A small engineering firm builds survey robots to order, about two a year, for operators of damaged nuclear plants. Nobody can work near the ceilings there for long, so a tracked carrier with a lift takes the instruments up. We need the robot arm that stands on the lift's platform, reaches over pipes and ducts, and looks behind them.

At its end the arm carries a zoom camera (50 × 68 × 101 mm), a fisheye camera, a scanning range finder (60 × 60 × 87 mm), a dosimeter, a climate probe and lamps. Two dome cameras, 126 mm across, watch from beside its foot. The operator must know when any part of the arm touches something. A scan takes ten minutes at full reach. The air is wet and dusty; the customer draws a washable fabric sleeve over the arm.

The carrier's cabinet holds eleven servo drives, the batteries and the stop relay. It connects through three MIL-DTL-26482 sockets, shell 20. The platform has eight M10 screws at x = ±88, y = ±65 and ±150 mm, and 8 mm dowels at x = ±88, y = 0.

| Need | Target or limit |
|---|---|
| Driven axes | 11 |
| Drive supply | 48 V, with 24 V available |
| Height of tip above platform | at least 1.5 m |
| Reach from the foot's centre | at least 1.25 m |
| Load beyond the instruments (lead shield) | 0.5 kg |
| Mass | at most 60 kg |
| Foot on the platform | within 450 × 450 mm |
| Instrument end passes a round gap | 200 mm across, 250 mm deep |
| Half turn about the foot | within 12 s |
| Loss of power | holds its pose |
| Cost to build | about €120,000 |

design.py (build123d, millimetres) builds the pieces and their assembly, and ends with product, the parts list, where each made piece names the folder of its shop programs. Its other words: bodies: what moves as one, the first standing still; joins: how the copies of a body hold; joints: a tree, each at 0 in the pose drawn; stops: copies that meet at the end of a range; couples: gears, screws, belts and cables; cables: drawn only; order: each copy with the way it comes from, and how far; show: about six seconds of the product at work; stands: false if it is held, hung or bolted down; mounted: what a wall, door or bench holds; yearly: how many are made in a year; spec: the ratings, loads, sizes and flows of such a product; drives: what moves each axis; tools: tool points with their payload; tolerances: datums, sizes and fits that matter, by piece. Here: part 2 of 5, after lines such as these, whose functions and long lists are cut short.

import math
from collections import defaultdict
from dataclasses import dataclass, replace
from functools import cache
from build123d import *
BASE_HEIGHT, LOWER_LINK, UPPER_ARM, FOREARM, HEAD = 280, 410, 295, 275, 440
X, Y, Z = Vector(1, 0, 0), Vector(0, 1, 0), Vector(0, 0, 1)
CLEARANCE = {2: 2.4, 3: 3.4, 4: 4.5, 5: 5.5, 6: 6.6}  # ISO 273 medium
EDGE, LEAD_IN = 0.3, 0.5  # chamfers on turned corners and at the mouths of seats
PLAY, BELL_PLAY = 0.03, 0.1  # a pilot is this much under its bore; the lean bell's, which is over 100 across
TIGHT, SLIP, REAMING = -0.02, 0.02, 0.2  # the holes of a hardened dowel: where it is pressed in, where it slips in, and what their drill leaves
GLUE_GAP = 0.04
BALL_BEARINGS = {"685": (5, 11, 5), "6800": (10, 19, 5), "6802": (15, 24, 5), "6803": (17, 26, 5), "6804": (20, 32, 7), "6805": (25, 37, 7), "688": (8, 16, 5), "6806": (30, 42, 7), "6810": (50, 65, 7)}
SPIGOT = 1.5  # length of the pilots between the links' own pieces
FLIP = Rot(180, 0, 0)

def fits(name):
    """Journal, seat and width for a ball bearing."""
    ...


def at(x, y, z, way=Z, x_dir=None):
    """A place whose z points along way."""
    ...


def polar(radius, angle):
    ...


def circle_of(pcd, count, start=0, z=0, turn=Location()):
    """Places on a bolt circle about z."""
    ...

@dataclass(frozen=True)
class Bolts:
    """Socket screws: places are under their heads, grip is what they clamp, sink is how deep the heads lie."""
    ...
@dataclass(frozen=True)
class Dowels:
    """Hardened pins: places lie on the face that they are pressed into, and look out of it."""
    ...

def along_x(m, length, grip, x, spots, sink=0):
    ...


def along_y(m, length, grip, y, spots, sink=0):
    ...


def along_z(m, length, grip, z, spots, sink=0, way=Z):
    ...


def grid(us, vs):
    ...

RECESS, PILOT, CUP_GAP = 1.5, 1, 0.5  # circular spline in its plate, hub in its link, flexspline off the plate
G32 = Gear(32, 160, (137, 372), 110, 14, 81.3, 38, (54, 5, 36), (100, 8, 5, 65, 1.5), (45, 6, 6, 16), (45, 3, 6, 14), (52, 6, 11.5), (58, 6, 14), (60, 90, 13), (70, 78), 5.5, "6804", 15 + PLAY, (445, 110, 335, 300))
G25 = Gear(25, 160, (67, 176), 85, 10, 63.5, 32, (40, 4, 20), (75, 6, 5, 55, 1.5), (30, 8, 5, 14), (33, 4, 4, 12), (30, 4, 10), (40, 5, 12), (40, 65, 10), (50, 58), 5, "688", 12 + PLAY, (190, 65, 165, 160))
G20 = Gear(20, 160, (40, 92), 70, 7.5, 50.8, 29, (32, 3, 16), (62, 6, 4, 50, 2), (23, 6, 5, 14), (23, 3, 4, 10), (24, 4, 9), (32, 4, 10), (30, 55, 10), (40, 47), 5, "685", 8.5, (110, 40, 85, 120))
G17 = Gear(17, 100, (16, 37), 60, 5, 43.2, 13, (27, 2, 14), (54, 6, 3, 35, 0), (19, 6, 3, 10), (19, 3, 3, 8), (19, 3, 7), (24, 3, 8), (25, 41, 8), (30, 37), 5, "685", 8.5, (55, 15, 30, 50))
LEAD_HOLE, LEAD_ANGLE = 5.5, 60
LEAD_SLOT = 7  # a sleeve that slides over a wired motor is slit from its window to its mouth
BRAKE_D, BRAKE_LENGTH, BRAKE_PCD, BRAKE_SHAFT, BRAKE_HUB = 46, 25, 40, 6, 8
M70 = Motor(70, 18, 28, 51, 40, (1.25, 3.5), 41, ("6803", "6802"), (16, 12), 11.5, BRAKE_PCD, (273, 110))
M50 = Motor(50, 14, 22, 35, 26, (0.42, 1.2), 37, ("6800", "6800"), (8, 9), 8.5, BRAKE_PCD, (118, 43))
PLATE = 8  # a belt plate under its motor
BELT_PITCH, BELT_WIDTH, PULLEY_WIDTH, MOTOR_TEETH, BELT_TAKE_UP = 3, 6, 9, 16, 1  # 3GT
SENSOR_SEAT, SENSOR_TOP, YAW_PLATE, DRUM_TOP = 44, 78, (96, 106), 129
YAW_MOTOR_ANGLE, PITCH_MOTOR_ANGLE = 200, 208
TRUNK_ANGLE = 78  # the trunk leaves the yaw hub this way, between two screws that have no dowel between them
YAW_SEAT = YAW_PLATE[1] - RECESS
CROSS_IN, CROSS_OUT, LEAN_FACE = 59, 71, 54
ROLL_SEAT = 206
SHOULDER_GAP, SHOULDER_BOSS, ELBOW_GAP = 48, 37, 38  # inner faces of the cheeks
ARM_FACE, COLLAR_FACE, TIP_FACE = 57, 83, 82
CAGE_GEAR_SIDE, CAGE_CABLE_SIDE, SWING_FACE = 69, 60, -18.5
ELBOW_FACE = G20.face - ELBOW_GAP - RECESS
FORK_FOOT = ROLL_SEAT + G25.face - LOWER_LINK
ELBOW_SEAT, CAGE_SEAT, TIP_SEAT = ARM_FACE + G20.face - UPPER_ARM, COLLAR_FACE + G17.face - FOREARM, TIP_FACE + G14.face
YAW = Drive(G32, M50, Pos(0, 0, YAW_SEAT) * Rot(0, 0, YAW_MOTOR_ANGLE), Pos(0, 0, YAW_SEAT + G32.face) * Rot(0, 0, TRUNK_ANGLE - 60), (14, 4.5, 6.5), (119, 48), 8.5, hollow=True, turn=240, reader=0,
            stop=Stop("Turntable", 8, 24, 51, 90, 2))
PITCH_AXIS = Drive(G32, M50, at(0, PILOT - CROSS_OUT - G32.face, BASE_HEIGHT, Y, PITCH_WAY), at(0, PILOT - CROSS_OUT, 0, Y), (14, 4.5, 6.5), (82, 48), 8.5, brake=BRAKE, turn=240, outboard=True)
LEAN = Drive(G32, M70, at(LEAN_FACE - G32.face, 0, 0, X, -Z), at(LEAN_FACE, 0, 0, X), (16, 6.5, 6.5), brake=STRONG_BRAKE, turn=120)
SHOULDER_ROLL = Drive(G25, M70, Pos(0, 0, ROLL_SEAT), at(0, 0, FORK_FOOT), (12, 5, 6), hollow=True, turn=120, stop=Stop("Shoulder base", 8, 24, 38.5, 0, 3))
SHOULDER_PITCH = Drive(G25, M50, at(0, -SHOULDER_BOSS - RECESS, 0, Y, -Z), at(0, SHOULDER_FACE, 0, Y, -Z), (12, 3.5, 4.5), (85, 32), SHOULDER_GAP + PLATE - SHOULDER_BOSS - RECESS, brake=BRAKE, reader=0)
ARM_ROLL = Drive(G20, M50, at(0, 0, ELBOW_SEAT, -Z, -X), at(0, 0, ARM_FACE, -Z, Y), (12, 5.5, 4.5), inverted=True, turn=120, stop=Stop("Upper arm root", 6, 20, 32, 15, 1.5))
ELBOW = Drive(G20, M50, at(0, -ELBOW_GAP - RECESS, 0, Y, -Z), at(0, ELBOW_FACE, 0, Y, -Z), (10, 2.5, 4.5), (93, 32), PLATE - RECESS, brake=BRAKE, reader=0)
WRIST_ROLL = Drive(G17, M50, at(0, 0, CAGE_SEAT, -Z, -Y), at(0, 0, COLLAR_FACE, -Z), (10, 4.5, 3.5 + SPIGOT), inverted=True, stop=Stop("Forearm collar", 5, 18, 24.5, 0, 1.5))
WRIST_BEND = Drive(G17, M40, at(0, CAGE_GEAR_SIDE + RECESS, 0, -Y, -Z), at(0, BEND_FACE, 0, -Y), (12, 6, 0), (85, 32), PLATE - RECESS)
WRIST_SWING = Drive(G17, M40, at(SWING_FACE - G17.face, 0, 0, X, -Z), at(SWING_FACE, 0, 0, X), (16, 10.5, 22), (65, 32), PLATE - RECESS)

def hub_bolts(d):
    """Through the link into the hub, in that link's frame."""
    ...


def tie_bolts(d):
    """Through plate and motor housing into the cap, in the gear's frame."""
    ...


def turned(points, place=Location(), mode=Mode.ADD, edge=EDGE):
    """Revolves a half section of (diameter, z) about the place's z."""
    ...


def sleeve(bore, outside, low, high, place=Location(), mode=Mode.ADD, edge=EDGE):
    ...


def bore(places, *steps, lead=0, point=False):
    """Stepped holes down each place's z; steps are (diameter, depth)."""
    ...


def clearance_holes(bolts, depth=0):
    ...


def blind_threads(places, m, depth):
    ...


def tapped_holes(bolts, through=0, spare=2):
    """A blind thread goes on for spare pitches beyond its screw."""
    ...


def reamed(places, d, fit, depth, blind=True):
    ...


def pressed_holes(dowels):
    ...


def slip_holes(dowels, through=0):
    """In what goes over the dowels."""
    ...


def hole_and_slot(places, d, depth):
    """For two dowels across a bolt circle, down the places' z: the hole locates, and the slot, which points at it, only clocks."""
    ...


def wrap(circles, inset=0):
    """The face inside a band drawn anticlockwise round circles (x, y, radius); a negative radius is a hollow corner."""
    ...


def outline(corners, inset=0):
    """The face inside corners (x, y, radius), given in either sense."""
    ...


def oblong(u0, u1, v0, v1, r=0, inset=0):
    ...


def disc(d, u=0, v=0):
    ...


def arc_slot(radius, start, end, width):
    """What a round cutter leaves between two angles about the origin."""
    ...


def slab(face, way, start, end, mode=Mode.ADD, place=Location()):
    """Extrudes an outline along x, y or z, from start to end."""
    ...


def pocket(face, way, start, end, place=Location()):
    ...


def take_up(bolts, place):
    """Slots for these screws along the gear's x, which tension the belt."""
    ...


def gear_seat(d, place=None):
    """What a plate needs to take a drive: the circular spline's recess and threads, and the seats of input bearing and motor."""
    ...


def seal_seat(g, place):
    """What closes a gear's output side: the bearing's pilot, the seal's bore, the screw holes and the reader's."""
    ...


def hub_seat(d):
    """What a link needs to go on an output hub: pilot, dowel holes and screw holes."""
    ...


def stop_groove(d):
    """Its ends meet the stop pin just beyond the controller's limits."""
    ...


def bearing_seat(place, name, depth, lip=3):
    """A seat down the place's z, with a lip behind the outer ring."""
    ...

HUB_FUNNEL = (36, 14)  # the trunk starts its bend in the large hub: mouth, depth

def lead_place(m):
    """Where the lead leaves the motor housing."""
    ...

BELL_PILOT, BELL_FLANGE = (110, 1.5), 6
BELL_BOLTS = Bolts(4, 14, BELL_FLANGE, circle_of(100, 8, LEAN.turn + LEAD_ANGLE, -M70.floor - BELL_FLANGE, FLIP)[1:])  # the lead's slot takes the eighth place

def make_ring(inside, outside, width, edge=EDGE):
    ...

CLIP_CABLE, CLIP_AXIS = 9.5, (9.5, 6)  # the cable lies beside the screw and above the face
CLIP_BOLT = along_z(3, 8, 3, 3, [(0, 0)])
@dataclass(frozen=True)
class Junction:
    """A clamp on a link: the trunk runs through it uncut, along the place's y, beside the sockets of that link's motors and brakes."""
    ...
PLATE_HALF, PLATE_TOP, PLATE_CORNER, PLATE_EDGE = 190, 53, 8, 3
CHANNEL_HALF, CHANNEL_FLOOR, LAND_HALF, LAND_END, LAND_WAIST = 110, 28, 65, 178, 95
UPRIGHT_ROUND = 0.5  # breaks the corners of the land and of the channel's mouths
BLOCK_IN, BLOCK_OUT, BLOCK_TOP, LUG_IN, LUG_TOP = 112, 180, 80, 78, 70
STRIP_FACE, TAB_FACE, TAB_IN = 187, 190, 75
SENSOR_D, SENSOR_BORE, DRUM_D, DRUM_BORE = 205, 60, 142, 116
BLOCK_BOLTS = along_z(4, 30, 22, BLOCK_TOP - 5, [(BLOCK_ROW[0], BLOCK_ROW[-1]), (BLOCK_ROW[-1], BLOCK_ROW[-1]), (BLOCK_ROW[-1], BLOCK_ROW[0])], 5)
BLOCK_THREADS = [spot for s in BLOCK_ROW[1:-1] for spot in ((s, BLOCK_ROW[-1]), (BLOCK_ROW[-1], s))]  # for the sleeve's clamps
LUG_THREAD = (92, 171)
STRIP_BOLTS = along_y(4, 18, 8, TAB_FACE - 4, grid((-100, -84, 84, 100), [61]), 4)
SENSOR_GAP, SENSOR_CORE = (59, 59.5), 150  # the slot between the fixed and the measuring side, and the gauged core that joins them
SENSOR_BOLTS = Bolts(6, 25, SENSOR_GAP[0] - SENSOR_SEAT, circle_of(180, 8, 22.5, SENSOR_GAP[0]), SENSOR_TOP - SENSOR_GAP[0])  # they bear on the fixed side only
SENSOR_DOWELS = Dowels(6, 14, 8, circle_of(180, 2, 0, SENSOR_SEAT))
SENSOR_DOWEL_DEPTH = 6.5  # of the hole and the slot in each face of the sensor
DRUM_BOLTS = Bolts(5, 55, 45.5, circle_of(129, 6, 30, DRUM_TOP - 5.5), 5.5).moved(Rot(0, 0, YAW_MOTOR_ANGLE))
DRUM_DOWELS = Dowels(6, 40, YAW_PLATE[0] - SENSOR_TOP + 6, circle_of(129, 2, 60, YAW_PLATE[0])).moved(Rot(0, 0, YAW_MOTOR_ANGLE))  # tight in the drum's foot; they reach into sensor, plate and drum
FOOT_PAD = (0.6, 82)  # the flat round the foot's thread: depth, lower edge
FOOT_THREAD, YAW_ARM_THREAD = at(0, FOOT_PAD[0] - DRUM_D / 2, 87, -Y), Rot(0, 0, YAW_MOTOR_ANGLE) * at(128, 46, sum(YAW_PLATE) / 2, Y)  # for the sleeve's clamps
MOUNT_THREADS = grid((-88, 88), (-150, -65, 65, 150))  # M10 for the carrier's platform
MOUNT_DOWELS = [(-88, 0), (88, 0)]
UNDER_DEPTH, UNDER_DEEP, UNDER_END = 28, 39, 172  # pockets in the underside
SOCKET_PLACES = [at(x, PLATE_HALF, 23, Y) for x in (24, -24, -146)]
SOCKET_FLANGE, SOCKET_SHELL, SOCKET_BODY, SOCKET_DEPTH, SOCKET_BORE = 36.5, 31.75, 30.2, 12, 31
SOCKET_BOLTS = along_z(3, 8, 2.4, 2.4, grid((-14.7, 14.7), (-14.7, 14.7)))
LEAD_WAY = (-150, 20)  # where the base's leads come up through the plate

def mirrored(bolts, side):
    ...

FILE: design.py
def make_base_plate():
    with BuildPart() as plate:
        Box(2 * PLATE_HALF, 2 * PLATE_HALF, PLATE_TOP, align=(Align.CENTER, Align.CENTER, Align.MIN))
        chamfer(plate.edges().filter_by(Axis.Z), PLATE_CORNER)
        chamfer(plate.edges().group_by(Axis.Z)[0] + plate.edges().group_by(Axis.Z)[-1], PLATE_EDGE)
        pocket(oblong(-CHANNEL_HALF, CHANNEL_HALF, -PLATE_HALF, PLATE_HALF), Z, SENSOR_SEAT, PLATE_TOP)
        mouth = outline([(-CHANNEL_HALF, PLATE_HALF, 0), (-CHANNEL_HALF, LAND_WAIST, 11), (-LAND_HALF, LAND_WAIST, 11), (-LAND_HALF, LAND_END, 0), (LAND_HALF, LAND_END, 0),
                         (LAND_HALF, LAND_WAIST, 11), (CHANNEL_HALF, LAND_WAIST, 11), (CHANNEL_HALF, PLATE_HALF, 0)])
        for turn in (Rot(0, 0, 0), Rot(0, 0, 180)):
            pocket(mouth, Z, CHANNEL_FLOOR, SENSOR_SEAT, turn)
            pocket(oblong(120, UNDER_END, -UNDER_END, UNDER_END, 11), Z, 0, UNDER_DEEP, turn)
            for side in (-1, 1):
                tapped_holes(mirrored(BLOCK_BOLTS, side).moved(turn))
        slab(oblong(-LAND_HALF, LAND_HALF, LAND_END, PLATE_HALF), Z, CHANNEL_FLOOR, SENSOR_SEAT)  # the land runs out on the left, for two sockets
        fillet([e for e in plate.edges().filter_by(Axis.Z) if abs(e.center().Y) > UNDER_END and abs(e.center().X) < BLOCK_IN], UPRIGHT_ROUND)
        pocket(oblong(-55, 55, -UNDER_END, UNDER_END, 11), Z, 0, UNDER_DEPTH)
        pocket(oblong(-55, 55, 115, UNDER_END, 11), Z, 0, UNDER_DEEP)
        bore([Pos(0, 0, SENSOR_SEAT)], (SENSOR_BORE, SENSOR_SEAT))
        bore([Pos(*LEAD_WAY, PLATE_TOP)], (22, PLATE_TOP))
        tapped_holes(SENSOR_BOLTS)
        pressed_holes(SENSOR_DOWELS)
        blind_threads([Pos(x, y, 0) * FLIP for x, y in MOUNT_THREADS], 10, 18)
        reamed([Pos(x, y, 0) * FLIP for x, y in MOUNT_DOWELS], 8, SLIP, 12)
        bore(SOCKET_PLACES, (SOCKET_BORE, PLATE_HALF - UNDER_END + 1))
        for place in SOCKET_PLACES:
            tapped_holes(SOCKET_BOLTS.moved(place))
    return plate.part


def make_corner_block(side):
    with BuildPart() as block:
        slab(outline([(side * x, y, r) for x, y, r in [(BLOCK_IN, BLOCK_IN, 2), (BLOCK_OUT, BLOCK_IN, 2), (BLOCK_OUT, BLOCK_OUT, 2), (BLOCK_IN, BLOCK_OUT, 0), (BLOCK_IN - 2, LAND_END, 3.2), (LUG_IN, LAND_END, 1),
                                                      (LUG_IN, LAND_END - 14, 2), (BLOCK_IN, LAND_END - 14, 6.5)]]), Z, PLATE_TOP, BLOCK_TOP)
        pocket(oblong(0, side * BLOCK_IN, 0, PLATE_HALF), Z, LUG_TOP, BLOCK_TOP)
        clearance_holes(mirrored(BLOCK_BOLTS, side))
        blind_threads([Pos(side * x, y, BLOCK_TOP) for x, y in BLOCK_THREADS] + [Pos(side * LUG_THREAD[0], LUG_THREAD[1], LUG_TOP)], 5, 10)
        tapped_holes(replace(STRIP_BOLTS, places=tuple(p for p in STRIP_BOLTS.places if p.position.X * side > 0)), through=14)
    return block.part


def make_edge_strip():
    end = CHANNEL_HALF - 1
    half = [(TAB_IN, PLATE_TOP, 3.2), (TAB_IN, 49, 0.5), (end, 49, 0.5), (end, 72, 0.5), (TAB_IN, 72, 0.5), (TAB_IN, 68, 3.2)]
    with BuildPart() as strip:
        slab(outline(half + [(-x, z, r) for x, z, r in half[::-1]]), Y, LAND_END, TAB_FACE)
        pocket(oblong(-TAB_IN, TAB_IN, 0, BLOCK_TOP), Y, STRIP_FACE, TAB_FACE)
        clearance_holes(STRIP_BOLTS)
    return strip.part


def make_base_socket():
    half_side = SOCKET_FLANGE / 2
    with BuildPart() as socket:
        slab(oblong(-half_side, half_side, -half_side, half_side, 3), Z, 0, SOCKET_BOLTS.grip)
        turned([(0, -SOCKET_DEPTH), (SOCKET_BODY, -SOCKET_DEPTH), (SOCKET_BODY, 1), (SOCKET_SHELL, 1), (SOCKET_SHELL, 16), (28, 16), (28, 6), (0, 6)])
        slab(oblong(-1.5, 1.5, 12.5, 14.5), Z, 6, 15)  # the key
        clearance_holes(SOCKET_BOLTS)
    return socket.part


def make_base_force_sensor():
    """Each face has a dowel hole and a dowel slot, so the pins' distance needn't match the sensor's."""
    fixed, measuring = SENSOR_GAP
    with BuildPart() as sensor:
        turned([(SENSOR_BORE, SENSOR_SEAT), (SENSOR_D, SENSOR_SEAT), (SENSOR_D, fixed), (SENSOR_CORE, fixed), (SENSOR_CORE, measuring), (SENSOR_D, measuring), (SENSOR_D, SENSOR_TOP - 2), (SENSOR_CORE, SENSOR_TOP - 2),
                (SENSOR_CORE, SENSOR_TOP), (SENSOR_BORE, SENSOR_TOP)])
        clearance_holes(SENSOR_BOLTS)
        hole_and_slot([p * FLIP for p in SENSOR_DOWELS.places], SENSOR_DOWELS.d, SENSOR_DOWEL_DEPTH)
        tapped_holes(DRUM_BOLTS)
        hole_and_slot(DRUM_DOWELS.moved(Pos(0, 0, SENSOR_TOP - YAW_PLATE[0])).places, DRUM_DOWELS.d, SENSOR_DOWEL_DEPTH)
    return sensor.part


def make_drum_foot():
    with BuildPart() as foot:
        sleeve(DRUM_BORE, DRUM_D, SENSOR_TOP, YAW_PLATE[0], edge=LEAD_IN)
        pocket(oblong(0, DRUM_D, -21, 21), Z, YAW_PLATE[0] - 12, YAW_PLATE[0], Rot(0, 0, YAW_MOTOR_ANGLE))  # the belt's way out
        bore([p * Pos(0, 0, YAW_PLATE[0] - p.position.Z) for p in DRUM_BOLTS.places], (CLEARANCE[5], YAW_PLATE[0] - SENSOR_TOP))
        reamed(DRUM_DOWELS.places, DRUM_DOWELS.d, TIGHT, YAW_PLATE[0] - SENSOR_TOP, False)
        pocket(oblong(-20, 20, -DRUM_D, FOOT_THREAD.position.Y), Z, FOOT_PAD[1], YAW_PLATE[0])
        blind_threads([FOOT_THREAD], 4, 8)
    return foot.part


def make_drum():
    with BuildPart() as drum:
        turned([(DRUM_BORE, YAW_PLATE[1]), (DRUM_D, YAW_PLATE[1]), (DRUM_D, DRUM_TOP), (DRUM_BORE, DRUM_TOP)], edge=LEAD_IN)
        clearance_holes(DRUM_BOLTS, DRUM_TOP - YAW_PLATE[1])
        slip_holes(DRUM_DOWELS)
        pocket(oblong(0, DRUM_BORE / 2 + 6, -8, 8, 3.2), Z, YAW_PLATE[1], DRUM_TOP, Rot(0, 0, YAW_MOTOR_ANGLE))  # for the reader's lead
        pocket(oblong(0, DRUM_D, -4, 4), Z, YAW_PLATE[1], YAW_PLATE[1] + 10, Rot(0, 0, YAW_MOTOR_ANGLE))
    return drum.part


INERTIAL_PLACE = Pos(112, -78, YAW_PLATE[1])
INERTIAL_SIZE = (66, 46, 14)
INERTIAL_BOLTS = along_z(3, 16, 10, 10, grid((-27, 27), (-17, 17)), 4)
YAW_GUARD_BOLTS = along_z(3, 10, 4, RECESS + 4, grid([84], (-36, 36))).moved(YAW.seat)
YAW_END = YAW.centres + 36
BELT_GUARD_BOLTS = along_x(3, 10, 3, YAW_END + 3, grid((-9, 9), [-3.5]))
YAW_COVER_BOLTS = along_z(3, 10, 4, RECESS + 4, grid([YAW.centres + 12], (-41, 41))).moved(YAW.seat)


def make_yaw_plate():
    ear = INERTIAL_PLACE.position
    with BuildPart() as plate:
        with BuildSketch(Plane.XY.offset(YAW_PLATE[0])) as plan:
            Circle(DRUM_D / 2)
            add(Rot(0, 0, YAW_MOTOR_ANGLE) * oblong(0, YAW_END, -46, 46, 14))
            add(outline([(30, -30, 0), (ear.X - 35, ear.Y - 25, 5), (ear.X + 35, ear.Y - 25, 5), (ear.X + 35, ear.Y + 25, 5), (40, 0, 0)]))
            fillet([v for v in plan.vertices() if abs(math.hypot(v.X, v.Y) - DRUM_D / 2) < 0.01 and abs(v.Y) > 0.01], 11)
        extrude(amount=YAW_PLATE[1] - YAW_PLATE[0])
        pocket(wrap([(YAW.centres - BELT_TAKE_UP, 0, 31.5), (YAW.centres + BELT_TAKE_UP, 0, 31.5)]), Z, PLATE - YAW.floor, RECESS, YAW.seat)
        gear_seat(YAW)
        clearance_holes(DRUM_BOLTS)
        slip_holes(DRUM_DOWELS)
        blind_threads([YAW_ARM_THREAD], 4, 8)
        tapped_holes(INERTIAL_BOLTS.moved(INERTIAL_PLACE), through=10)
        tapped_holes(YAW_COVER_BOLTS + YAW_GUARD_BOLTS, through=10)
        tapped_holes(BELT_GUARD_BOLTS.moved(YAW.seat))
    return plate.part


def make_inertial_sensor():
    long, wide, high = INERTIAL_SIZE
    with BuildPart() as sensor:
        slab(oblong(-long / 2, long / 2, -wide / 2, wide / 2, 3), Z, 0, high)
        clearance_holes(INERTIAL_BOLTS)
    return sensor.part


# ---------------------------------------------------------------- turntable, yoke and dome cameras
TABLE_D, TABLE_BOTTOM, TABLE_TOP, TABLE_PAD = 136, DRUM_TOP + 1, YAW_SEAT + G32.face + 11, 34
TABLE_STEP = 3  # makes the groove between turntable and drum
YOKE_IN, YOKE_OUT, YOKE_FOOT, YOKE_HEAD = CROSS_OUT + 1, CROSS_OUT + 10, 146, 59
YOKE_BOLTS = {side: along_y(6, 12, 4.5, side * (YOKE_IN + 4.5), grid((-16, 16), (153, 168)), 4.5) for side in (-1, 1)}
YOKE_DOWELS = {side: Dowels(8, 18, 9, tuple(at(x, side * YOKE_IN, 160.5, Y * side) for x in (-27, 27))) for side in (-1, 1)}  # they alone bear the pitch's peak torque, at 140 MPa
RIM_BOLTS = Bolts(3, 10, 4, tuple(Pos(*polar(62, a), TABLE_TOP + 4) for a in (-35, 35)), 12)
TRUNK_GROOVE, TRUNK_SLOT, BRANCH_HOLE = 13, (4, 28, 178, 216), (-4, 191)  # the cables' ways over the turntable and through the cheeks
DOMES = {-1: Vector(114, -218, 217), 1: Vector(10, 183, 256)}  # middle of each camera's underside; -1 is the right one
DOME_D, DOME_BODY, BUBBLE_D = 126, 62, 108
TRAY, BEAM, GUSSET = 4, 30, 6
BEAM_X, BEAM_KNEE, BEAM_PAD = {-1: 85, 1: -19}, 119, 28  # each beam leaves its cheek at x, and turns forward at the knee to the gusset's pad
BEAM_FRONT, BEAM_END = {side: dome.X + 58 for side, dome in DOMES.items()}, {side: abs(dome.Y) - 22 for side, dome in DOMES.items()}
LAMP_LENGTH, LAMP_SPAN = 104, 92
YOKE_JUNCTION, CAMERA_JUNCTION = Junction("turntable", at(20, YOKE_OUT, 231, Y), "2 heavy", -1), Junction("turntable", at(30, -YOKE_OUT, 197, -Y, Z), "2 heavy", 1)


def beam_top(side):
    return DOMES[side].Z - TRAY


def beam_bolts(side):
    """From inside the cheek."""
    spots = grid((BEAM_X[side] - 8, BEAM_X[side] + 8), (beam_top(side) - 7, beam_top(side) - 23))
    return Bolts(4, 12, 4.5, tuple(at(x, side * (YOKE_IN + 4.5), z, Y * -side) for x, z in spots), 4.5)


def gusset_place(side):
    """The gusset's y runs outward from its inner end, and its z = 0 lies under the tray."""
    return Pos(BEAM_FRONT[side] + GUSSET / 2, side * (BEAM_END[side] - BEAM_PAD), beam_top(side)) * Rot(0, 0, 90 - 90 * side)


def gusset_bolts(side):
    spots = grid((side * (BEAM_END[side] - 7), side * (BEAM_END[side] - 21)), (beam_top(side) - 8, beam_top(side) - 22))
    return along_x(4, 12, GUSSET, 1, spots).moved(Pos(BEAM_FRONT[side] + GUSSET - 1, 0, 0))


GUSSET_LENGTH, GUSSET_THREAD = 100, 80


def tray_bolts(side):
    """Two into the beam and one into the gusset."""
    dome = DOMES[side]
    spots = [(dome.X + x, dome.Y - side * inward) for x, inward in ((24, 33), (40, 54))] + [(BEAM_FRONT[side] + GUSSET / 2, side * (BEAM_END[side] - BEAM_PAD + GUSSET_THREAD))]
    return along_z(3, 10, TRAY, dome.Z, spots)


DOME_BOLTS = Bolts(4, 10, TRAY, circle_of(100, 3, -10, -TRAY, FLIP))


def lamp_places(side):
    """In front of the camera and behind it; x is the way the lamp shines."""
    return [Pos(DOMES[side]) * Pos(76, side * 8, 0), Pos(DOMES[side]) * Pos(-76, side * 6, 0) * Rot(0, 0, 180)]


LAMP_BOLTS = along_z(3, 10, TRAY, -TRAY, grid([0], (-LAMP_SPAN / 2, LAMP_SPAN / 2)), way=-Z)


def make_turntable():
    with BuildPart() as table:
        with BuildSketch(Plane.XY.offset(YOKE_FOOT)) as plan:
            Circle(TABLE_D / 2)
            Rectangle(2 * TABLE_PAD, 2 * YOKE_IN)
            fillet([v for v in plan.vertices() if abs(abs(v.X) - TABLE_PAD) < 0.01 and abs(v.Y) < YOKE_IN - 1], 6.5)
        extrude(amount=TABLE_TOP - YOKE_FOOT)
        slab(disc(TABLE_D), Z, TABLE_BOTTOM + TABLE_STEP, YOKE_FOOT)
        slab(disc(TABLE_D - 2 * TABLE_STEP), Z, TABLE_BOTTOM, YOKE_FOOT)
        pocket(disc(DRUM_BORE + 6), Z, TABLE_BOTTOM, YAW.hub.position.Z - PILOT)
        hub_seat(YAW)
        stop_groove(YAW)
        bore([Pos(0, 0, TABLE_TOP)], (HUB_FUNNEL[0], 12))
        pocket(oblong(-56, TABLE_D, -TRUNK_GROOVE / 2, TRUNK_GROOVE / 2, 6.2), Z, TABLE_TOP - YAW.hub_screws[2], TABLE_TOP, Rot(0, 0, TRUNK_ANGLE))  # the cables lie under the lean brake's sweep
        for side in (-1, 1):
            tapped_holes(YOKE_BOLTS[side], spare=1)  # short, to leave a wall to the skirt's bore, where the yaw reader's lead lies
            pressed_holes(YOKE_DOWELS[side])
            tapped_holes(RIM_BOLTS.moved(Rot(0, 0, 90 + 90 * side)))
    return table.part


def make_drive_cheek():
    """The yoke's right cheek: it closes the pitch gear, and its ear carries the right camera."""
    ear, low, high = BEAM_X[-1] + BEAM / 2, beam_top(-1) - BEAM, beam_top(-1)
    with BuildPart() as cheek:
        slab(wrap([(-TABLE_PAD + 4, YOKE_FOOT + 4, 4), (TABLE_PAD - 4, YOKE_FOOT + 4, 4), (TABLE_PAD + 14, low - 11, -11), (ear - 3, low + 3, 3), (ear - 3, high - 3, 3), (68, high + 14, -14), (0, BASE_HEIGHT, YOKE_HEAD)]), Y, -YOKE_OUT, -YOKE_IN)
        pocket(disc(2 * YOKE_HEAD + 4), Z, G32.ring_top, G32.face, PITCH_AXIS.seat)
        seal_seat(G32, PITCH_AXIS.seat)
        clearance_holes(YOKE_BOLTS[-1])
        slip_holes(YOKE_DOWELS[-1], YOKE_OUT - YOKE_IN)
        clearance_holes(beam_bolts(-1))
        bore([at(BRANCH_HOLE[0], -YOKE_OUT, BRANCH_HOLE[1], -Y)], (22, YOKE_OUT - YOKE_IN))
        tapped_holes(CAMERA_JUNCTION.bolts, through=YOKE_OUT - YOKE_IN)
    return cheek.part


def make_idle_cheek():
    with BuildPart() as cheek:
        slab(wrap([(-TABLE_PAD + 4, YOKE_FOOT + 4, 4), (TABLE_PAD - 4, YOKE_FOOT + 4, 4), (0, BASE_HEIGHT, 46)]), Y, YOKE_IN, YOKE_OUT)
        bore([at(0, YOKE_IN, BASE_HEIGHT, -Y)], (BALL_BEARINGS["6810"][0], YOKE_OUT - YOKE_IN), lead=LEAD_IN)
        pocket(oblong(*TRUNK_SLOT, 10), Y, YOKE_IN, YOKE_OUT)
        clearance_holes(YOKE_BOLTS[1])
        slip_holes(YOKE_DOWELS[1], YOKE_OUT - YOKE_IN)
        clearance_holes(beam_bolts(1))
        tapped_holes(YOKE_JUNCTION.bolts, through=YOKE_OUT - YOKE_IN)
    return cheek.part


BRIDGE_D, BRIDGE_LEG = 68, (17, 18)
BRIDGE_BOLTS = along_z(4, 18, 10, RECESS, grid((PITCH_AXIS.centres, PITCH_AXIS.centres + 11), (-24, 24)))
PITCH_COVER_BOLTS = along_z(3, 14, 8, -PITCH_AXIS.floor - 8, [polar(49, a) for a in (90, 180, 270)], 4, -Z)


def make_pitch_plate():
    d = PITCH_AXIS
    with BuildPart() as plate:
        slab(wrap([(0, 0, G32.shell / 2), (d.centres, 0, BRIDGE_D / 2)]), Z, -d.floor, RECESS)
        gear_seat(d, Location())
        take_up(BRIDGE_BOLTS, Location())
        tapped_holes(PITCH_COVER_BOLTS, through=d.floor)
    return plate.part


def make_motor_bridge():
    """Holds the pitch motor beyond its belt."""
    d, (inner, back) = PITCH_AXIS, BRIDGE_LEG
    face = d.motor_place.position.Z
    with BuildPart() as bridge:
        for side in (-1, 1):
            slab(oblong(d.centres - 6, d.centres + back, side * inner, side * BRIDGE_D, 3), Z, face, -d.floor)
        slab(disc(BRIDGE_D, d.centres), Z, face, -d.floor, Mode.INTERSECT)
        slab(disc(BRIDGE_D, d.centres), Z, face, face + PLATE)
        slab(oblong(0, 2 * d.centres, -M50.shell / 2, M50.shell / 2), Z, face, -d.floor, Mode.INTERSECT)  # flats to grip it by
        bore([d.motor_place * FLIP], (d.motor.pilot, PLATE))
        clearance_holes(tie_bolts(d))
        tapped_holes(BRIDGE_BOLTS)
    return bridge.part


def make_camera_beam(side):
    x, front, end, top = BEAM_X[side], BEAM_FRONT[side], BEAM_END[side], beam_top(side)
    plan = [(x - BEAM / 2, YOKE_OUT, 0.5), (x + BEAM / 2, YOKE_OUT, 0.5), (x + BEAM / 2, BEAM_KNEE - 11, 8), (front, end - BEAM_PAD - 4, 3), (front, end, 0.5), (front - BEAM, end, 8), (x - BEAM / 2, BEAM_KNEE + 11, 20)]
    knee = (x, side * BEAM_KNEE, 11)
    with BuildPart() as beam:
        slab(outline([(u, side * v, r) for u, v, r in plan]), Z, top - BEAM, top)
        for far in ((x, side * (YOKE_OUT + 25), 11), (x + 36, side * (BEAM_KNEE + end - 16) / 2, 11)):
            pocket(wrap([knee, far]), Z, top - BEAM, top - 3)
        tapped_holes(beam_bolts(side))
        tapped_holes(gusset_bolts(side))
        tapped_holes(replace(tray_bolts(side), places=tray_bolts(side).places[:2]))
    return beam.part


def make_gusset():
    with BuildPart() as gusset:
        slab(outline([(0, 0, 1), (0, -BEAM, 1), (30, -BEAM, 10), (GUSSET_LENGTH, -8, 2), (GUSSET_LENGTH, 0, 1)]), X, -GUSSET / 2, GUSSET / 2)
        bore([at(GUSSET / 2, y, z, X) for y, z in grid((7, 21), (-8, -22))], (CLEARANCE[4], GUSSET))
        blind_threads([Pos(0, GUSSET_THREAD, 0)], 3, 7)
    return gusset.part


TRAY_OUTLINE = [(-86, -48, 5), (-48, -60, 10), (86, -60, 5), (86, 62, 5), (0, 70, 40), (-86, 60, 5)]  # y outward


def dome_lead(side):
    """Where the lead leaves the camera's underside."""
    return Pos(DOMES[side]) * Pos(-22, side * 15, 4) * FLIP


def make_camera_tray(side):
    dome = DOMES[side]
    with BuildPart() as tray:
        slab(Pos(dome.X, dome.Y) * outline([(x, side * y, r) for x, y, r in TRAY_OUTLINE]), Z, dome.Z - TRAY, dome.Z)
        bore([dome_lead(side) * FLIP], (24, 4 + TRAY))
        for bolts in (tray_bolts(side), DOME_BOLTS.moved(Pos(DOMES[side])), *(LAMP_BOLTS.moved(p) for p in lamp_places(side))):
            clearance_holes(bolts)
    return tray.part


def make_dome_body():
    step, dip = 42, 33  # the upper band is narrower, and reaches lower at the front
    with BuildPart(mode=Mode.PRIVATE) as band:
        turned([(DOME_D, dip), (DOME_D + 2, dip), (DOME_D + 2, step + 2), (DOME_D - 2, step + 2), (DOME_D - 2, dip + 2)], edge=0)
        slab(outline([(57, dip, 0), (DOME_D, dip, 0), (DOME_D, step + 2, 0), (50, step + 2, 0)]), Y, -DOME_D, DOME_D, Mode.INTERSECT)
    with BuildPart() as body:
        turned([(0, 4), (90, 4), (90, 0), (DOME_D, 0), (DOME_D, step), (DOME_D - 2, step + 2), (DOME_D - 4, DOME_BODY - 4), (DOME_D - 10, DOME_BODY), (0, DOME_BODY)], edge=0)
        add(band.part, mode=Mode.SUBTRACT)
        tapped_holes(DOME_BOLTS)
    return body.part


def make_dome_bubble():
    with BuildPart() as bubble:
        with BuildSketch(Plane.XZ):
            with Locations((0, DOME_BODY + 4)):
                Circle(BUBBLE_D / 2)
            add(oblong(0, BUBBLE_D, DOME_BODY + 4, 2 * DOME_D), mode=Mode.INTERSECT)
            add(outline([(0, DOME_BODY, 0), (BUBBLE_D / 2 + 3, DOME_BODY, 0), (BUBBLE_D / 2 + 3, DOME_BODY + 2, 0), (BUBBLE_D / 2, DOME_BODY + 4, 0), (0, DOME_BODY + 4, 0)]))
        revolve(axis=Axis.Z)
    return bubble.part


def make_lamp_body():
    """The end brackets and the lens strip."""
    with BuildPart() as body:
        slab(oblong(-7, 8, 8, 14), Y, -LAMP_SPAN / 2, LAMP_SPAN / 2)
        for side in (-1, 1):
            slab(outline([(-8, 0, 0), (8, 0, 0), (8, 18, 3), (-8, 25, 3)]), Y, side * (LAMP_LENGTH / 2 - 12), side * LAMP_LENGTH / 2)
        tapped_holes(LAMP_BOLTS)
    return body.part


def make_lamp_hood():
    with BuildPart() as hood:
        slab(outline([(-9, 6, 1), (-3, 6, 0), (-3, 8, 0), (-7, 8, 0), (-7, 14, 0), (8, 14, 0), (8, 12, 0), (11, 12, 0), (11, 17, 1), (-9, 26, 1)]), Y, 12 - LAMP_LENGTH / 2, LAMP_LENGTH / 2 - 12)
        for side in (-1, 1):  # the heads of its screws
            sleeve(0, 4, -1, 1.2, at(-4, side * (LAMP_LENGTH / 2 - 16), 23.75, Vector(9, 0, 20), Y))
    return hood.part


# ---------------------------------------------------------------- base cross and lower link
CROSS_WEB = LEAN_FACE - G32.face + G32.top - PILOT, LEAN_FACE - G32.gap
CROSS_D, CROSS_BACK, CROSS_ARM, CROSS_EAR = 126, -20, 44, 38  # the sleeve round the lean gear and its back face; half height of the arms, radius of their ears
BELL_D, BELL_BORE, BELL_END, BELL_WINDOW = 90, 83, M70.rear - M70.floor - 4.5, 16  # in the lean gear's frame
FRONT_PLATE, REAR_PLATE, LINK_FLAT = (LEAN_FACE - PILOT, 67), LEAN_FACE - G32.face + BELL_END - 1, 36
LINK_STEP, LINK_TOP, LINK_HALF = 129, 128.5, 28  # the barrel's flats end at the step; the plates' top, and their half width there
BARREL_D, BARREL_BORE, BARREL_BOTTOM, BARREL_FLOOR, BARREL_TOP = 98, 84, 105, 131, ROLL_SEAT - M70.floor + SPIGOT
LINK_BOLTS = {side: along_x(5, 16, 6.5, side * (LINK_FLAT + 6.5), grid((-15, 15), (111, 123)), 17) for side in (-1, 1)}
LINK_DOWELS = {side: Dowels(6, 14, 7, tuple(at(side * LINK_FLAT, y, 117, X * side) for y in (-23, 23))) for side in (-1, 1)}  # the front pair alone bears the lean's peak torque, at 290 MPa
ROLL_FLANGE_BOLTS = Bolts(4, 12, 4, circle_of(90.5, 6, 30, BARREL_TOP + 4), 6)
ROLL_FLANGE_DOWELS = Dowels(4, 10, 5, circle_of(91, 2, 60, BARREL_TOP, FLIP))  # they alone bear the roll's peak torque, at 155 MPa
CAP_BOLTS = along_x(3, 10, 4, FRONT_PLATE[1] + 4, grid((-32, 32), (-28, 28)), 4)
SHELL_BOLTS = {side: along_y(3, 10, 4, side * 50, [(-12, 124), (12, 124)], 14) for side in (-1, 1)}
JUNCTION_FLAT = -45.5
LINK_JUNCTION, LINK_CLIP = Junction("lower link", at(JUNCTION_FLAT, -4, 180, -X, Y), "1", 1), at(-29, -CLIP_AXIS[0], BARREL_BOTTOM, -Z, Y)


def make_base_cross():
    """A closed frame: both arms stand on a sleeve round the lean gear, and its end wall holds that gear's seal."""
    with BuildPart() as cross:
        with BuildSketch(Plane.YZ.offset(CROSS_BACK)) as section:
            Circle(CROSS_D / 2)
            Rectangle(2 * CROSS_OUT, 2 * CROSS_ARM)
            fillet([v for v in section.vertices() if abs(abs(v.Y) - CROSS_ARM) < 0.01 and abs(v.X) < CROSS_OUT - 1], 11)
        extrude(amount=CROSS_WEB[1] - CROSS_BACK)
        with BuildSketch(mode=Mode.PRIVATE) as ear:
            Circle(CROSS_EAR)
            add(oblong(CROSS_BACK, 0, -CROSS_ARM, CROSS_ARM))
            fillet([v for v in ear.vertices() if abs(v.X - CROSS_BACK) < 0.01 and abs(v.Y) < CROSS_ARM - 1], 6.5)
        for side in (-1, 1):
            slab(ear.sketch.face(), Y, side * CROSS_IN, side * CROSS_OUT)
        pocket(disc(G32.shell + 0.6), X, CROSS_BACK, CROSS_WEB[0])
        pocket(oblong(-CROSS_IN - PITCH_AXIS.hub_screws[2], -20, -CROSS_EAR - 1, CROSS_EAR + 1, 7.5), X, -CROSS_EAR, 34)  # the hub's screws lie clear of the lean gear
        pocket(oblong(40, 63, -16, 16, 6.5), X, -CROSS_EAR, CROSS_BACK)  # the lean's leads pass under the idle bearing
        seal_seat(G32, LEAN.seat)
        hub_seat(PITCH_AXIS)
        bearing_seat(at(0, CROSS_OUT, 0, Y), "6810", 25, 2.4)
    return cross.part


def make_lean_bell():
    """In the lean gear's frame. It stands on the gear's flange, clear of the motor, and carries the lower link's idle bearing."""
    (journal, _, width), (pilot, lip), face = fits("6810"), BELL_PILOT, -M70.floor
    window = lead_place(M70).position.Z + face + 3
    with BuildPart() as bell:
        turned([(pilot, face), (pilot, face + lip), (G32.shell, face + lip), (G32.shell, face - BELL_FLANGE), (BELL_D, face - BELL_FLANGE), (BELL_D, BELL_END), (54, BELL_END), (54, BELL_END - 1), (journal, BELL_END - 1),
                (journal, BELL_END - 1 - width), (BRAKE_D + 0.6, BELL_END - 1 - width), (BRAKE_D + 0.6, BELL_END + 4), (BELL_BORE, BELL_END + 4), (BELL_BORE, face)])
        clearance_holes(BELL_BOLTS)
        bore([Rot(0, 0, 60 * k) * at(BELL_D / 2, 0, window, X) for k in range(6)], (BELL_WINDOW, 6))  # for the motor's lead and its heat
        pocket(oblong(0, G32.shell, -LEAD_SLOT / 2, LEAD_SLOT / 2), Z, window, face + lip, Rot(0, 0, LEAN.turn + LEAD_ANGLE))
    return bell.part


def make_link_front_plate():
    inner, outer = FRONT_PLATE
    with BuildPart() as plate:
        slab(outline([(inner, -42, 0), (outer, -42, 0), (outer, 42, 11), (LINK_FLAT + 14, LINK_TOP, 0), (LINK_FLAT, LINK_TOP, 0), (LINK_FLAT, BARREL_BOTTOM, 0), (inner, 80, 11)]), Y, -42, 42)
        slab(outline([(-42, -42, 10), (42, -42, 10), (42, 34, 20), (LINK_HALF, LINK_TOP, 3), (-LINK_HALF, LINK_TOP, 3), (-42, 34, 20)]), X, 0, outer, Mode.INTERSECT)
        for side in (-1, 1):  # ribbed pockets
            pocket(outline([(side * 3, 46, 3.2), (side * 16, 46, 3.2), (side * 3, 82, 3.2)]), X, inner + 3, outer)
            pocket(outline([(side * 20, 46, 3.2), (side * 35, 46, 3.2), (side * 27, 82, 3.2), (side * 8, 82, 3.2)]), X, inner + 3, outer)
        pocket(oblong(-7, 7, 98, 140, 6.5), X, LINK_FLAT + 9, outer)
        hub_seat(LEAN)
        bore([LEAN.hub * FLIP], (36, outer - LEAN_FACE))
        clearance_holes(LINK_BOLTS[1])
        slip_holes(LINK_DOWELS[1])
        tapped_holes(CAP_BOLTS)
    return plate.part


def make_link_rear_plate():
    inner, outer = REAR_PLATE, REAR_PLATE - 9
    with BuildPart() as plate:
        slab(outline([(inner, -40, 0), (outer, -40, 0), (outer, 52, 11), (-LINK_FLAT - 12, 108, 11), (-LINK_FLAT - 12, LINK_TOP, 0), (-LINK_FLAT, LINK_TOP, 0), (-LINK_FLAT, BARREL_BOTTOM, 0), (inner, 48, 11)]), Y, -40, 40)
        slab(wrap([(0, 0, 38), (LINK_HALF - 3, LINK_TOP - 3, 3), (3 - LINK_HALF, LINK_TOP - 3, 3)]), X, outer, 0, Mode.INTERSECT)
        bearing_seat(at(inner, 0, 0, X), "6810", 9)
        pocket(outline([(-22, 48, 8), (22, 48, 8), (14, 104.5, 8), (-14, 104.5, 8)]), X, outer, 0)
        clearance_holes(LINK_BOLTS[-1])
        slip_holes(LINK_DOWELS[-1], 12)
    return plate.part


BARREL_WINDOW = (-14, 14, 118 + 16, 168)  # y, y, z, z: the roll motor's lead and its branch of the trunk pass here


def make_link_barrel():
    with BuildPart() as barrel:
        turned([(44, BARREL_BOTTOM), (BARREL_D, BARREL_BOTTOM), (BARREL_D, BARREL_TOP), (BARREL_BORE, BARREL_TOP), (BARREL_BORE, BARREL_FLOOR), (44, BARREL_FLOOR)], edge=LEAD_IN)
        for side in (-1, 1):
            pocket(oblong(side * LINK_FLAT, side * BARREL_D, -BARREL_D, BARREL_D), Z, BARREL_BOTTOM, LINK_STEP)
            pocket(oblong(-BARREL_D, BARREL_D, side * 46, side * BARREL_D), Z, BARREL_BOTTOM, LINK_STEP)
            tapped_holes(LINK_BOLTS[side])
            tapped_holes(SHELL_BOLTS[side])
            pressed_holes(LINK_DOWELS[side])
        pocket(oblong(-BARREL_D, BARREL_D, 170, 190), X, -BARREL_D, JUNCTION_FLAT)
        pocket(oblong(*BARREL_WINDOW, 6.5), X, -BARREL_D, -30)
        pocket(oblong(-LEAD_SLOT / 2, LEAD_SLOT / 2, BARREL_WINDOW[2], BARREL_TOP), X, -BARREL_D, -30)
        tapped_holes(ROLL_FLANGE_BOLTS)
        slip_holes(ROLL_FLANGE_DOWELS)
        tapped_holes(LINK_JUNCTION.bolts, through=9)
        tapped_holes(CLIP_BOLT.moved(LINK_CLIP))
    return barrel.part


def make_roll_flange():
    with BuildPart() as flange:
        turned([(M70.pilot, BARREL_TOP - SPIGOT), (BARREL_BORE - PLAY, BARREL_TOP - SPIGOT), (BARREL_BORE - PLAY, BARREL_TOP), (BARREL_D + 1, BARREL_TOP), (BARREL_D + 1, ROLL_SEAT + RECESS), (M70.pilot, ROLL_SEAT + RECESS)])
        gear_seat(SHOULDER_ROLL)
        clearance_holes(ROLL_FLANGE_BOLTS)
        pressed_holes(ROLL_FLANGE_DOWELS)
    return flange.part


# ---------------------------------------------------------------- shoulder, upper arm and elbow
CHEEK_FOOT, CHEEK_SEAT = -139, -125
REBATE = 1.5  # a cheek's step sits on its base, so that it can't turn under its screws

SHOULDER_BOLTS = {side: along_y(6, 12, 3, side * (SHOULDER_GAP + REBATE + 3), grid((-16, 0, 16), [-132]), PLATE - REBATE - 3) for side in (-1, 1)}
SHOULDER_CHEEK = [(0, 0, 47), (-26, -108, 8), (-21, CHEEK_FOOT + 3, 3), (21, CHEEK_FOOT + 3, 3), (26, -108, 8)]
SHOULDER_COVER_BOLTS = {side: along_y(3, 16, 10, side * (SHOULDER_GAP + PLATE + 10), [(33, 3), (-30, 23), (0, -27)], 14) for side in (-1, 1)}
SHOULDER_JUNCTION = Junction("shoulder fork", at(10, SHOULDER_GAP + PLATE, -68, Y), "2", 1)
SHOULDER_DISC, SHOULDER_EAR, SHOULDER_WAY = 94, 31, 20  # the base's disc, which lies under both ears; their inner faces; the trunk's hole
IDLE_LUG, IDLE_LUG_D = 9, 50
PLATFORM = (47, ARM_FACE + PILOT)
ARM_HALF = SHOULDER_GAP - 1.5  # over the shells
ARM_SHELL_BOLTS = {end: along_y(3, 10, 3.5, -33.5, [(end * 20, 52.5)], 14) + along_y(3, 10, 3.5, ARM_HALF - 3.5, [(end * 20, 52.5)], 14) for end in (-1, 1)}
POST_TOP, POST_PAD, POST_HALF = -139, -163, 29
ELBOW_BOLTS = {side: along_y(4, 10, 3, side * (ELBOW_GAP + REBATE + 3), grid((-20, 20), (-145, -157)), PLATE - REBATE - 3) for side in (-1, 1)}
ELBOW_CHEEK = [(0, 0, 38), (-26, -125, 8), (-22.5, POST_PAD + 3, 3), (22.5, POST_PAD + 3, 3), (24, -122, 8), (38, -55, -14)]
ELBOW_COVER_BOLTS = {side: along_y(3, 14, 8, side * (ELBOW_GAP + PLATE + 8), [(-28, 9), (-2, 32), (22, -10)], 10) for side in (-1, 1)}
ELBOW_NECK_BOLTS = {side: along_y(3, 12, 7, side * (G20.shell / 2 + 7), [(0, -170)], 6) for side in (-1, 1)}
ELBOW_FRONT_BOLTS = {side: along_x(3, 20, 14, POST_HALF + 14, [(side * 28, -151)], 4) for side in (-1, 1)}
ELBOW_JUNCTION = Junction("elbow fork", at(0, ELBOW_GAP + PLATE, -66, Y), "3", 1)


def make_shoulder_base():
    floor = FORK_FOOT + sum(SHOULDER_ROLL.hub_screws[1:])
    with BuildPart() as base:
        slab(disc(G25.seal[0] + 6), Z, FORK_FOOT - PILOT, FORK_FOOT)
        slab(disc(SHOULDER_DISC), Z, FORK_FOOT, floor)
        for side in (-1, 1):
            slab(oblong(-25, 25, side * SHOULDER_EAR, side * (SHOULDER_GAP + REBATE), 1), Z, CHEEK_FOOT, CHEEK_SEAT)
            tapped_holes(SHOULDER_BOLTS[side])
        hub_seat(SHOULDER_ROLL)
        stop_groove(SHOULDER_ROLL)
        bore([Pos(0, 0, floor)], (SHOULDER_WAY, floor - FORK_FOOT), lead=EDGE)
    return base.part


def make_shoulder_liner():
    return make_ring(SHOULDER_WAY - 1, SHOULDER_WAY - 2 * GLUE_GAP, sum(SHOULDER_ROLL.hub_screws[1:]), 0)


def rebate(face, seat):
    pocket(oblong(-40, 40, seat - 40, seat), Y, face, face + math.copysign(REBATE, face))


def make_shoulder_drive_cheek():
    with BuildPart() as cheek:
        slab(wrap(SHOULDER_CHEEK), Y, -SHOULDER_GAP - PLATE, -SHOULDER_GAP)
        slab(disc(G25.shell), Y, -SHOULDER_GAP, -SHOULDER_BOSS)
        rebate(-SHOULDER_GAP, CHEEK_SEAT)
        gear_seat(SHOULDER_PITCH)
        clearance_holes(SHOULDER_BOLTS[-1])
        tapped_holes(SHOULDER_COVER_BOLTS[-1])
    return cheek.part


def idle_cheek(edge, gap, seat, window, joint, *threads):
    """A cheek with the trunnion's bore, and a window through which the trunk comes out to its junction."""
    with BuildPart() as cheek:
        slab(wrap(edge), Y, gap, gap + PLATE)
        rebate(gap, seat)
        bore([at(0, gap, 0, -Y)], (BALL_BEARINGS["6806"][0], PLATE), lead=LEAD_IN)
        pocket(oblong(*window, 8), Y, gap, gap + PLATE)
        clearance_holes(joint)
        for bolts in threads:
            tapped_holes(bolts, through=PLATE)
    return cheek.part


def make_shoulder_idle_cheek():
    return idle_cheek(SHOULDER_CHEEK, SHOULDER_GAP, CHEEK_SEAT, (-22, 22, -121, -80), SHOULDER_BOLTS[1], SHOULDER_COVER_BOLTS[1], SHOULDER_JUNCTION.bolts)


def fork_root(d, idle, platform, floor):
    """Two lugs under a platform: one goes on the hub, the other holds the idle bearing and lets the driver through."""
    face, thick = d.hub.position.Y, sum(d.hub_screws[1:])
    lug = lambda r: wrap([(0, 0, r), (IDLE_LUG_D / 2, floor, 0), (-IDLE_LUG_D / 2, floor, 0)])
    slab(lug(max(d.gear.seal[0] / 2 + 3, IDLE_LUG_D / 2)), Y, face - PILOT, face + thick)
    slab(lug(IDLE_LUG_D / 2), Y, idle - IDLE_LUG, idle)
    slab(*platform)
    near, far = face + thick, idle - IDLE_LUG
    root = (far - near) / 2 - 0.3  # the radius between the lugs
    slab(oblong(near, far, floor - root, floor), X, -IDLE_LUG_D / 2, IDLE_LUG_D / 2)
    pocket(oblong(near, far, -floor, floor, root), X, -IDLE_LUG_D / 2, IDLE_LUG_D / 2)
    hub_seat(d)
    bearing_seat(at(0, idle, 0, Y), "6806", IDLE_LUG)


def make_upper_arm_root():
    with BuildPart() as root:
        fork_root(SHOULDER_PITCH, SHOULDER_GAP - 1, (oblong(-25, 25, -30, SHOULDER_GAP - 1), Z, *PLATFORM), PLATFORM[0])
        pocket(oblong(-25, 25, ARM_HALF - 7, SHOULDER_GAP), Z, PLATFORM[0] - 2, PLATFORM[1])
        hub_seat(ARM_ROLL)
        stop_groove(ARM_ROLL)
        bore([p * Pos(0, 0, ARM_ROLL.hub_screws[2]) for p in hub_bolts(ARM_ROLL).places], (8.5, ARM_ROLL.hub_screws[2]))  # wide enough for a drill that reaches past the lugs
        tapped_holes(ARM_SHELL_BOLTS[-1] + ARM_SHELL_BOLTS[1])
    return root.part


def make_elbow_base():
    low = ELBOW_SEAT - RECESS
    with BuildPart() as base:
        slab(disc(G20.shell), Z, low, POST_PAD)
        slab(oblong(-POST_HALF, POST_HALF, -ELBOW_GAP - REBATE, ELBOW_GAP + REBATE, 1), Z, POST_PAD, POST_TOP)
        pocket(disc(M50.shell + 2), Z, ELBOW_SEAT + M50.floor, POST_TOP)
        pocket(oblong(-50, 50, -22, 22), Z, ELBOW_SEAT + M50.floor, POST_TOP)
        gear_seat(ARM_ROLL)
        for side in (-1, 1):
            tapped_holes(ELBOW_BOLTS[side])
            tapped_holes(ELBOW_NECK_BOLTS[side])
            tapped_holes(ELBOW_FRONT_BOLTS[side])
    return base.part


def make_elbow_drive_cheek():
    with BuildPart() as cheek:
        slab(wrap(ELBOW_CHEEK), Y, -ELBOW_GAP - PLATE, -ELBOW_GAP)
        rebate(-ELBOW_GAP, POST_TOP)
        gear_seat(ELBOW)
        clearance_holes(ELBOW_BOLTS[-1])
        tapped_holes(ELBOW_COVER_BOLTS[-1], through=PLATE)
    return cheek.part


def make_elbow_idle_cheek():
    return idle_cheek(ELBOW_CHEEK, ELBOW_GAP, POST_TOP, (-20, 18, -133, -80), ELBOW_BOLTS[1], ELBOW_COVER_BOLTS[1], ELBOW_JUNCTION.bolts)


# ---------------------------------------------------------------- forearm and wrist
FOREARM_PLATFORM, WRIST_SENSOR_D, COLLAR_BOTTOM = (39, 50), 72, COLLAR_FACE - 8
COLLAR_D, COLLAR_TOP = 100, COLLAR_FACE + 29
ROOT_BOLTS = Bolts(4, 14, 6.5, circle_of(47, 4, 0, FOREARM_PLATFORM[1] - 6.5, FLIP), 9)
WRIST_GAP, WRIST_CORE = (68, 69), 40  # the slot between the sensor's fixed body and its tool plate, and the gauged core that joins them
WRIST_SENSOR_BOLTS = Bolts(4, 14, COLLAR_BOTTOM - WRIST_GAP[1], circle_of(62, 4, 45, WRIST_GAP[1], FLIP), WRIST_GAP[1] - FOREARM_PLATFORM[1])  # they bear on the tool plate only
WRIST_PILOT = 32  # the centring recess in both faces of the sensor, each with one dowel hole
ROOT_DOWEL, COLLAR_DOWEL = Dowels(4, 10, 5, circle_of(47, 1, 22.5, FOREARM_PLATFORM[1])), Dowels(4, 10, 5, circle_of(62, 1, 0, COLLAR_BOTTOM, FLIP))
COLLAR_COVER_BOLTS = Bolts(3, 12, 6, circle_of(87, 3, 20, COLLAR_BOTTOM - 6, FLIP), 30)
WRIST_SENSOR_LEAD = Rot(0, 0, -25) * at(WRIST_SENSOR_D / 2, 0, 62, X)
# The trunk crosses the wrist roll in a rolling loop round the collar's back: one leg lies in a trough on the collar's cover, the other in a trough under the cage, and the U between them moves half as far as the cage
LOOP_R, LOOP_LEGS, LOOP_ROOM, TROUGH_WALL = 55, (64, 109), 4, 2  # radius, heights of the legs, from a leg's axis to its trough
LOOP_ANCHOR, LOOP_MIDDLE, TROUGH_ARC = 85, 171, (80, 252)  # degrees, each on its own link: where a leg is tied in its saddle, where the U starts with the roll at zero, the troughs' ends
LEDGE, LEDGE_ARC = (116, 2.5), (-75, 90)  # on the collar's front, where the U never comes: it shuts the upper trough, so that the leg can't drop toward the elbow's covers
SPINE = 42
EYE_PLACE = at(-SPINE, 0, 44, -X, Z)
EYE = (26, 16, 6, 9)  # ring outside, inside; thread, its length
CAGE_HALF, CAGE_BOTTOM, CAGE_BLOCK, SIDE_FRAME = 38, CAGE_SEAT - RECESS, -124, 5
CAGE_CHEEK = [(0, 0, 0), (-CAGE_HALF + 20, -100, 20), (-CAGE_HALF + 10, CAGE_BLOCK - 4, 10), (CAGE_HALF - 10, CAGE_BLOCK - 4, 10), (CAGE_HALF - 20, -100, 20)]
CAGE_BOLTS = {side: along_y(4, 12, 3.5, side * (gap + 3.5), grid((-25, 25), [-131]), 4.5) for side, gap in ((-1, CAGE_CABLE_SIDE), (1, CAGE_GEAR_SIDE))}
CAGE_DOWELS = {side: Dowels(4, 10, 5, tuple(at(x, side * gap, -129, Y * side) for x in (-33, 33))) for side, gap in ((-1, CAGE_CABLE_SIDE), (1, CAGE_GEAR_SIDE))}  # they set the bend axis
FRAME_BOLTS = {side: along_x(3, 8, 2, side * (CAGE_HALF + 2), [(-CAGE_CABLE_SIDE - 4, -108), (CAGE_GEAR_SIDE + 4, -108), (-CAGE_CABLE_SIDE + 7, -138), (CAGE_GEAR_SIDE - 7, -138)], 3) for side in (-1, 1)}
BEND_COVER_BOLTS = along_y(3, 12, 6, CAGE_GEAR_SIDE + PLATE + 6, [(-26, -48), (26, -48)], 8)
GUIDE_BOLTS = along_y(3, 10, 4, -CAGE_CABLE_SIDE - PLATE - 4, [(-25, -24), (25, -24)], 4)
GEAR_CAP_BOLTS = Bolts(3, 8, 3, tuple(at(x, CAGE_GEAR_SIDE - 3, -36, -Y) for x in (-17, 17)))
ROLL_CAP_BOLTS = along_z(3, 8, 3, CAGE_SEAT + M50.floor + 3, [(-30, 26), (30, 26)])
BEND_CAP_BOLTS = Bolts(3, 8, 3, tuple(at(x, CAGE_GEAR_SIDE - 3, 21 - WRIST_BEND.centres, -Y) for x in (-27, 27)))
CAGE_JUNCTION = Junction("wrist cage", at(5, -CAGE_CABLE_SIDE, -110, Y), "3", -1)
CAGE_WINDOW = (-17, 17, -98, -54)
TROUGH_BOLTS = along_x(3, 8, 4, -CAGE_HALF - SIDE_FRAME - 4, grid((-18, 18), [-152]))  # into the left side frame
FRAME_CLIP = at(CAGE_HALF + SIDE_FRAME, -4, -146.5, X, -Z)  # it leads the trunk along the right one
READER_WAY = Pos(30, -24, CAGE_SEAT + M50.floor)  # the roll reader's lead goes down inside the collar, clear of its rim
POST_BOLTS = along_x(3, 8, 3, 3, [(-42, 5), (-42, -19)]).moved(Pos(SWING_FACE - G17.gap, 0, 0))
POST_EYE = at(22, -27, -4, Vector(3, 4, 0), Z)  # on the wrist cross: it sends the trunk across the swing's axis, beside the neck's sweep
SWING_WEB = SWING_FACE - G17.face + G17.top - PILOT, SWING_FACE - G17.gap
SWING_COVER_BOLTS = along_z(3, 12, 6, -WRIST_SWING.floor - 6, [(34, -18.5), (34, 18.5)], 8, -Z)
NECK_D, NECK_BORE, NECK_ROOT, NECK_SPIGOT, NECK_FLANGE = 22, 12, 30, (18, 16), (48, 70, TIP_FACE - 6)
NECK_PIN = Dowels(3, 24, 27, (at(0, 15, 23, Y),))
NECK_BOLTS = Bolts(4, 12, 6, circle_of(34, 4, 0, NECK_FLANGE[1], FLIP))
TRUNK_SIDE = 22  # degrees round the neck and, with the roll at zero, round the head
NECK_EYE = Rot(0, 0, TRUNK_SIDE) * Pos(38, 0, NECK_FLANGE[1] + 3)  # the trunk slides in it as the head rolls, and the slack goes into the loop beside the neck
NECK_EYE_BOLT = along_x(3, 10, 5, NECK_FLANGE[0] / 2 + 5, [(0, NECK_FLANGE[1] + 3)], 20).moved(Rot(0, 0, TRUNK_SIDE))
NECK_PILOT, NECK_DOWEL = 26, Dowels(3, 8, 4, circle_of(34, 1, 225, NECK_FLANGE[2], FLIP))


def make_forearm_root():
    platform = outline([(-SPINE, -22, 8), (-22, -34, 12), (34, -34, 24), (34, ELBOW_GAP - 1, 0.5), (-SPINE, ELBOW_GAP - 1, 8)])
    low, lug, idle = FOREARM_PLATFORM[0], ELBOW_FACE + sum(ELBOW.hub_screws[1:]), ELBOW_GAP - 1 - IDLE_LUG
    with BuildPart() as root:
        slab(outline([(-SPINE, -4, 1), (3 - SPINE, -4, 1), (3 - SPINE, low, 6.5), (-30, low, 0), (-30, low + 1, 0), (-SPINE, low + 1, 0)]), Y, -20, lug - 1)  # the spine below the eye
        slab(wrap([(0, 0, IDLE_LUG_D / 2), (0, low, 0), (-SPINE, low, 0), (1 - SPINE, -3, 1)]), Y, ELBOW_FACE - PILOT, lug)
        slab(oblong(lug, lug + 4.2, low - 4.2, low), X, -SPINE, 0)
        pocket(oblong(lug, idle, -low, low, 4.2), X, -SPINE, 0)
        fork_root(ELBOW, ELBOW_GAP - 1, (platform, Z, *FOREARM_PLATFORM), low)
        slab(disc(WRIST_PILOT - PLAY), Z, FOREARM_PLATFORM[1], FOREARM_PLATFORM[1] + SPIGOT)
        clearance_holes(ROOT_BOLTS)
        pressed_holes(ROOT_DOWEL)
        blind_threads([EYE_PLACE], EYE[2], EYE[3] + 2)
    return root.part


def make_lifting_eye():
    outside, inside, m, length = EYE
    with BuildPart() as eye:
        turned([(0, -length), (m, -length), (m, 0), (13, 0), (13, 3), (8, 12), (0, 12)], edge=0)
        with Locations(Pos(0, 0, 10 + outside / 2) * Rot(90, 0, 0)):
            Torus((outside + inside) / 4, (outside - inside) / 4)
    return eye.part


def make_wrist_force_sensor():
    low, (fixed, tool) = FOREARM_PLATFORM[1], WRIST_GAP
    with BuildPart() as sensor:
        turned([(14, low), (WRIST_SENSOR_D, low), (WRIST_SENSOR_D, fixed), (WRIST_CORE, fixed), (WRIST_CORE, tool), (WRIST_SENSOR_D, tool), (WRIST_SENSOR_D, COLLAR_BOTTOM), (14, COLLAR_BOTTOM)])
        tapped_holes(ROOT_BOLTS)
        clearance_holes(WRIST_SENSOR_BOLTS)
        bore([p * Pos(0, 0, tool - low) for p in WRIST_SENSOR_BOLTS.places], (8, tool - low))  # the heads stand clear of the fixed body
        bore([Pos(0, 0, low) * FLIP, Pos(0, 0, COLLAR_BOTTOM)], (WRIST_PILOT, SPIGOT + 0.5), lead=LEAD_IN)
        slip_holes(ROOT_DOWEL)
        slip_holes(COLLAR_DOWEL, COLLAR_BOTTOM - tool)
    return sensor.part


def make_forearm_collar():
    (ledge, thick), top, cutter = LEDGE, LOOP_LEGS[1] - LOOP_ROOM, 12
    with BuildPart() as collar:
        turned([(8.5, COLLAR_BOTTOM - SPIGOT), (WRIST_PILOT - PLAY, COLLAR_BOTTOM - SPIGOT), (WRIST_PILOT - PLAY, COLLAR_BOTTOM), (COLLAR_D, COLLAR_BOTTOM), (COLLAR_D, top - thick), (ledge, top - thick), (ledge, top),
                (COLLAR_D - 4, top), (COLLAR_D - 4, COLLAR_TOP), (COLLAR_D - 8, COLLAR_TOP), (COLLAR_D - 8, COLLAR_FACE + PILOT), (8.5, COLLAR_FACE + PILOT)], edge=LEAD_IN)
        pocket(arc_slot((COLLAR_D + cutter) / 2, LEDGE_ARC[1] + 6, LEDGE_ARC[0] + 354, cutter), Z, top - thick, top)
        hub_seat(WRIST_ROLL)
        stop_groove(WRIST_ROLL)
        pressed_holes(COLLAR_DOWEL)
        tapped_holes(WRIST_SENSOR_BOLTS, through=9)
        tapped_holes(COLLAR_COVER_BOLTS, through=9)
    return collar.part
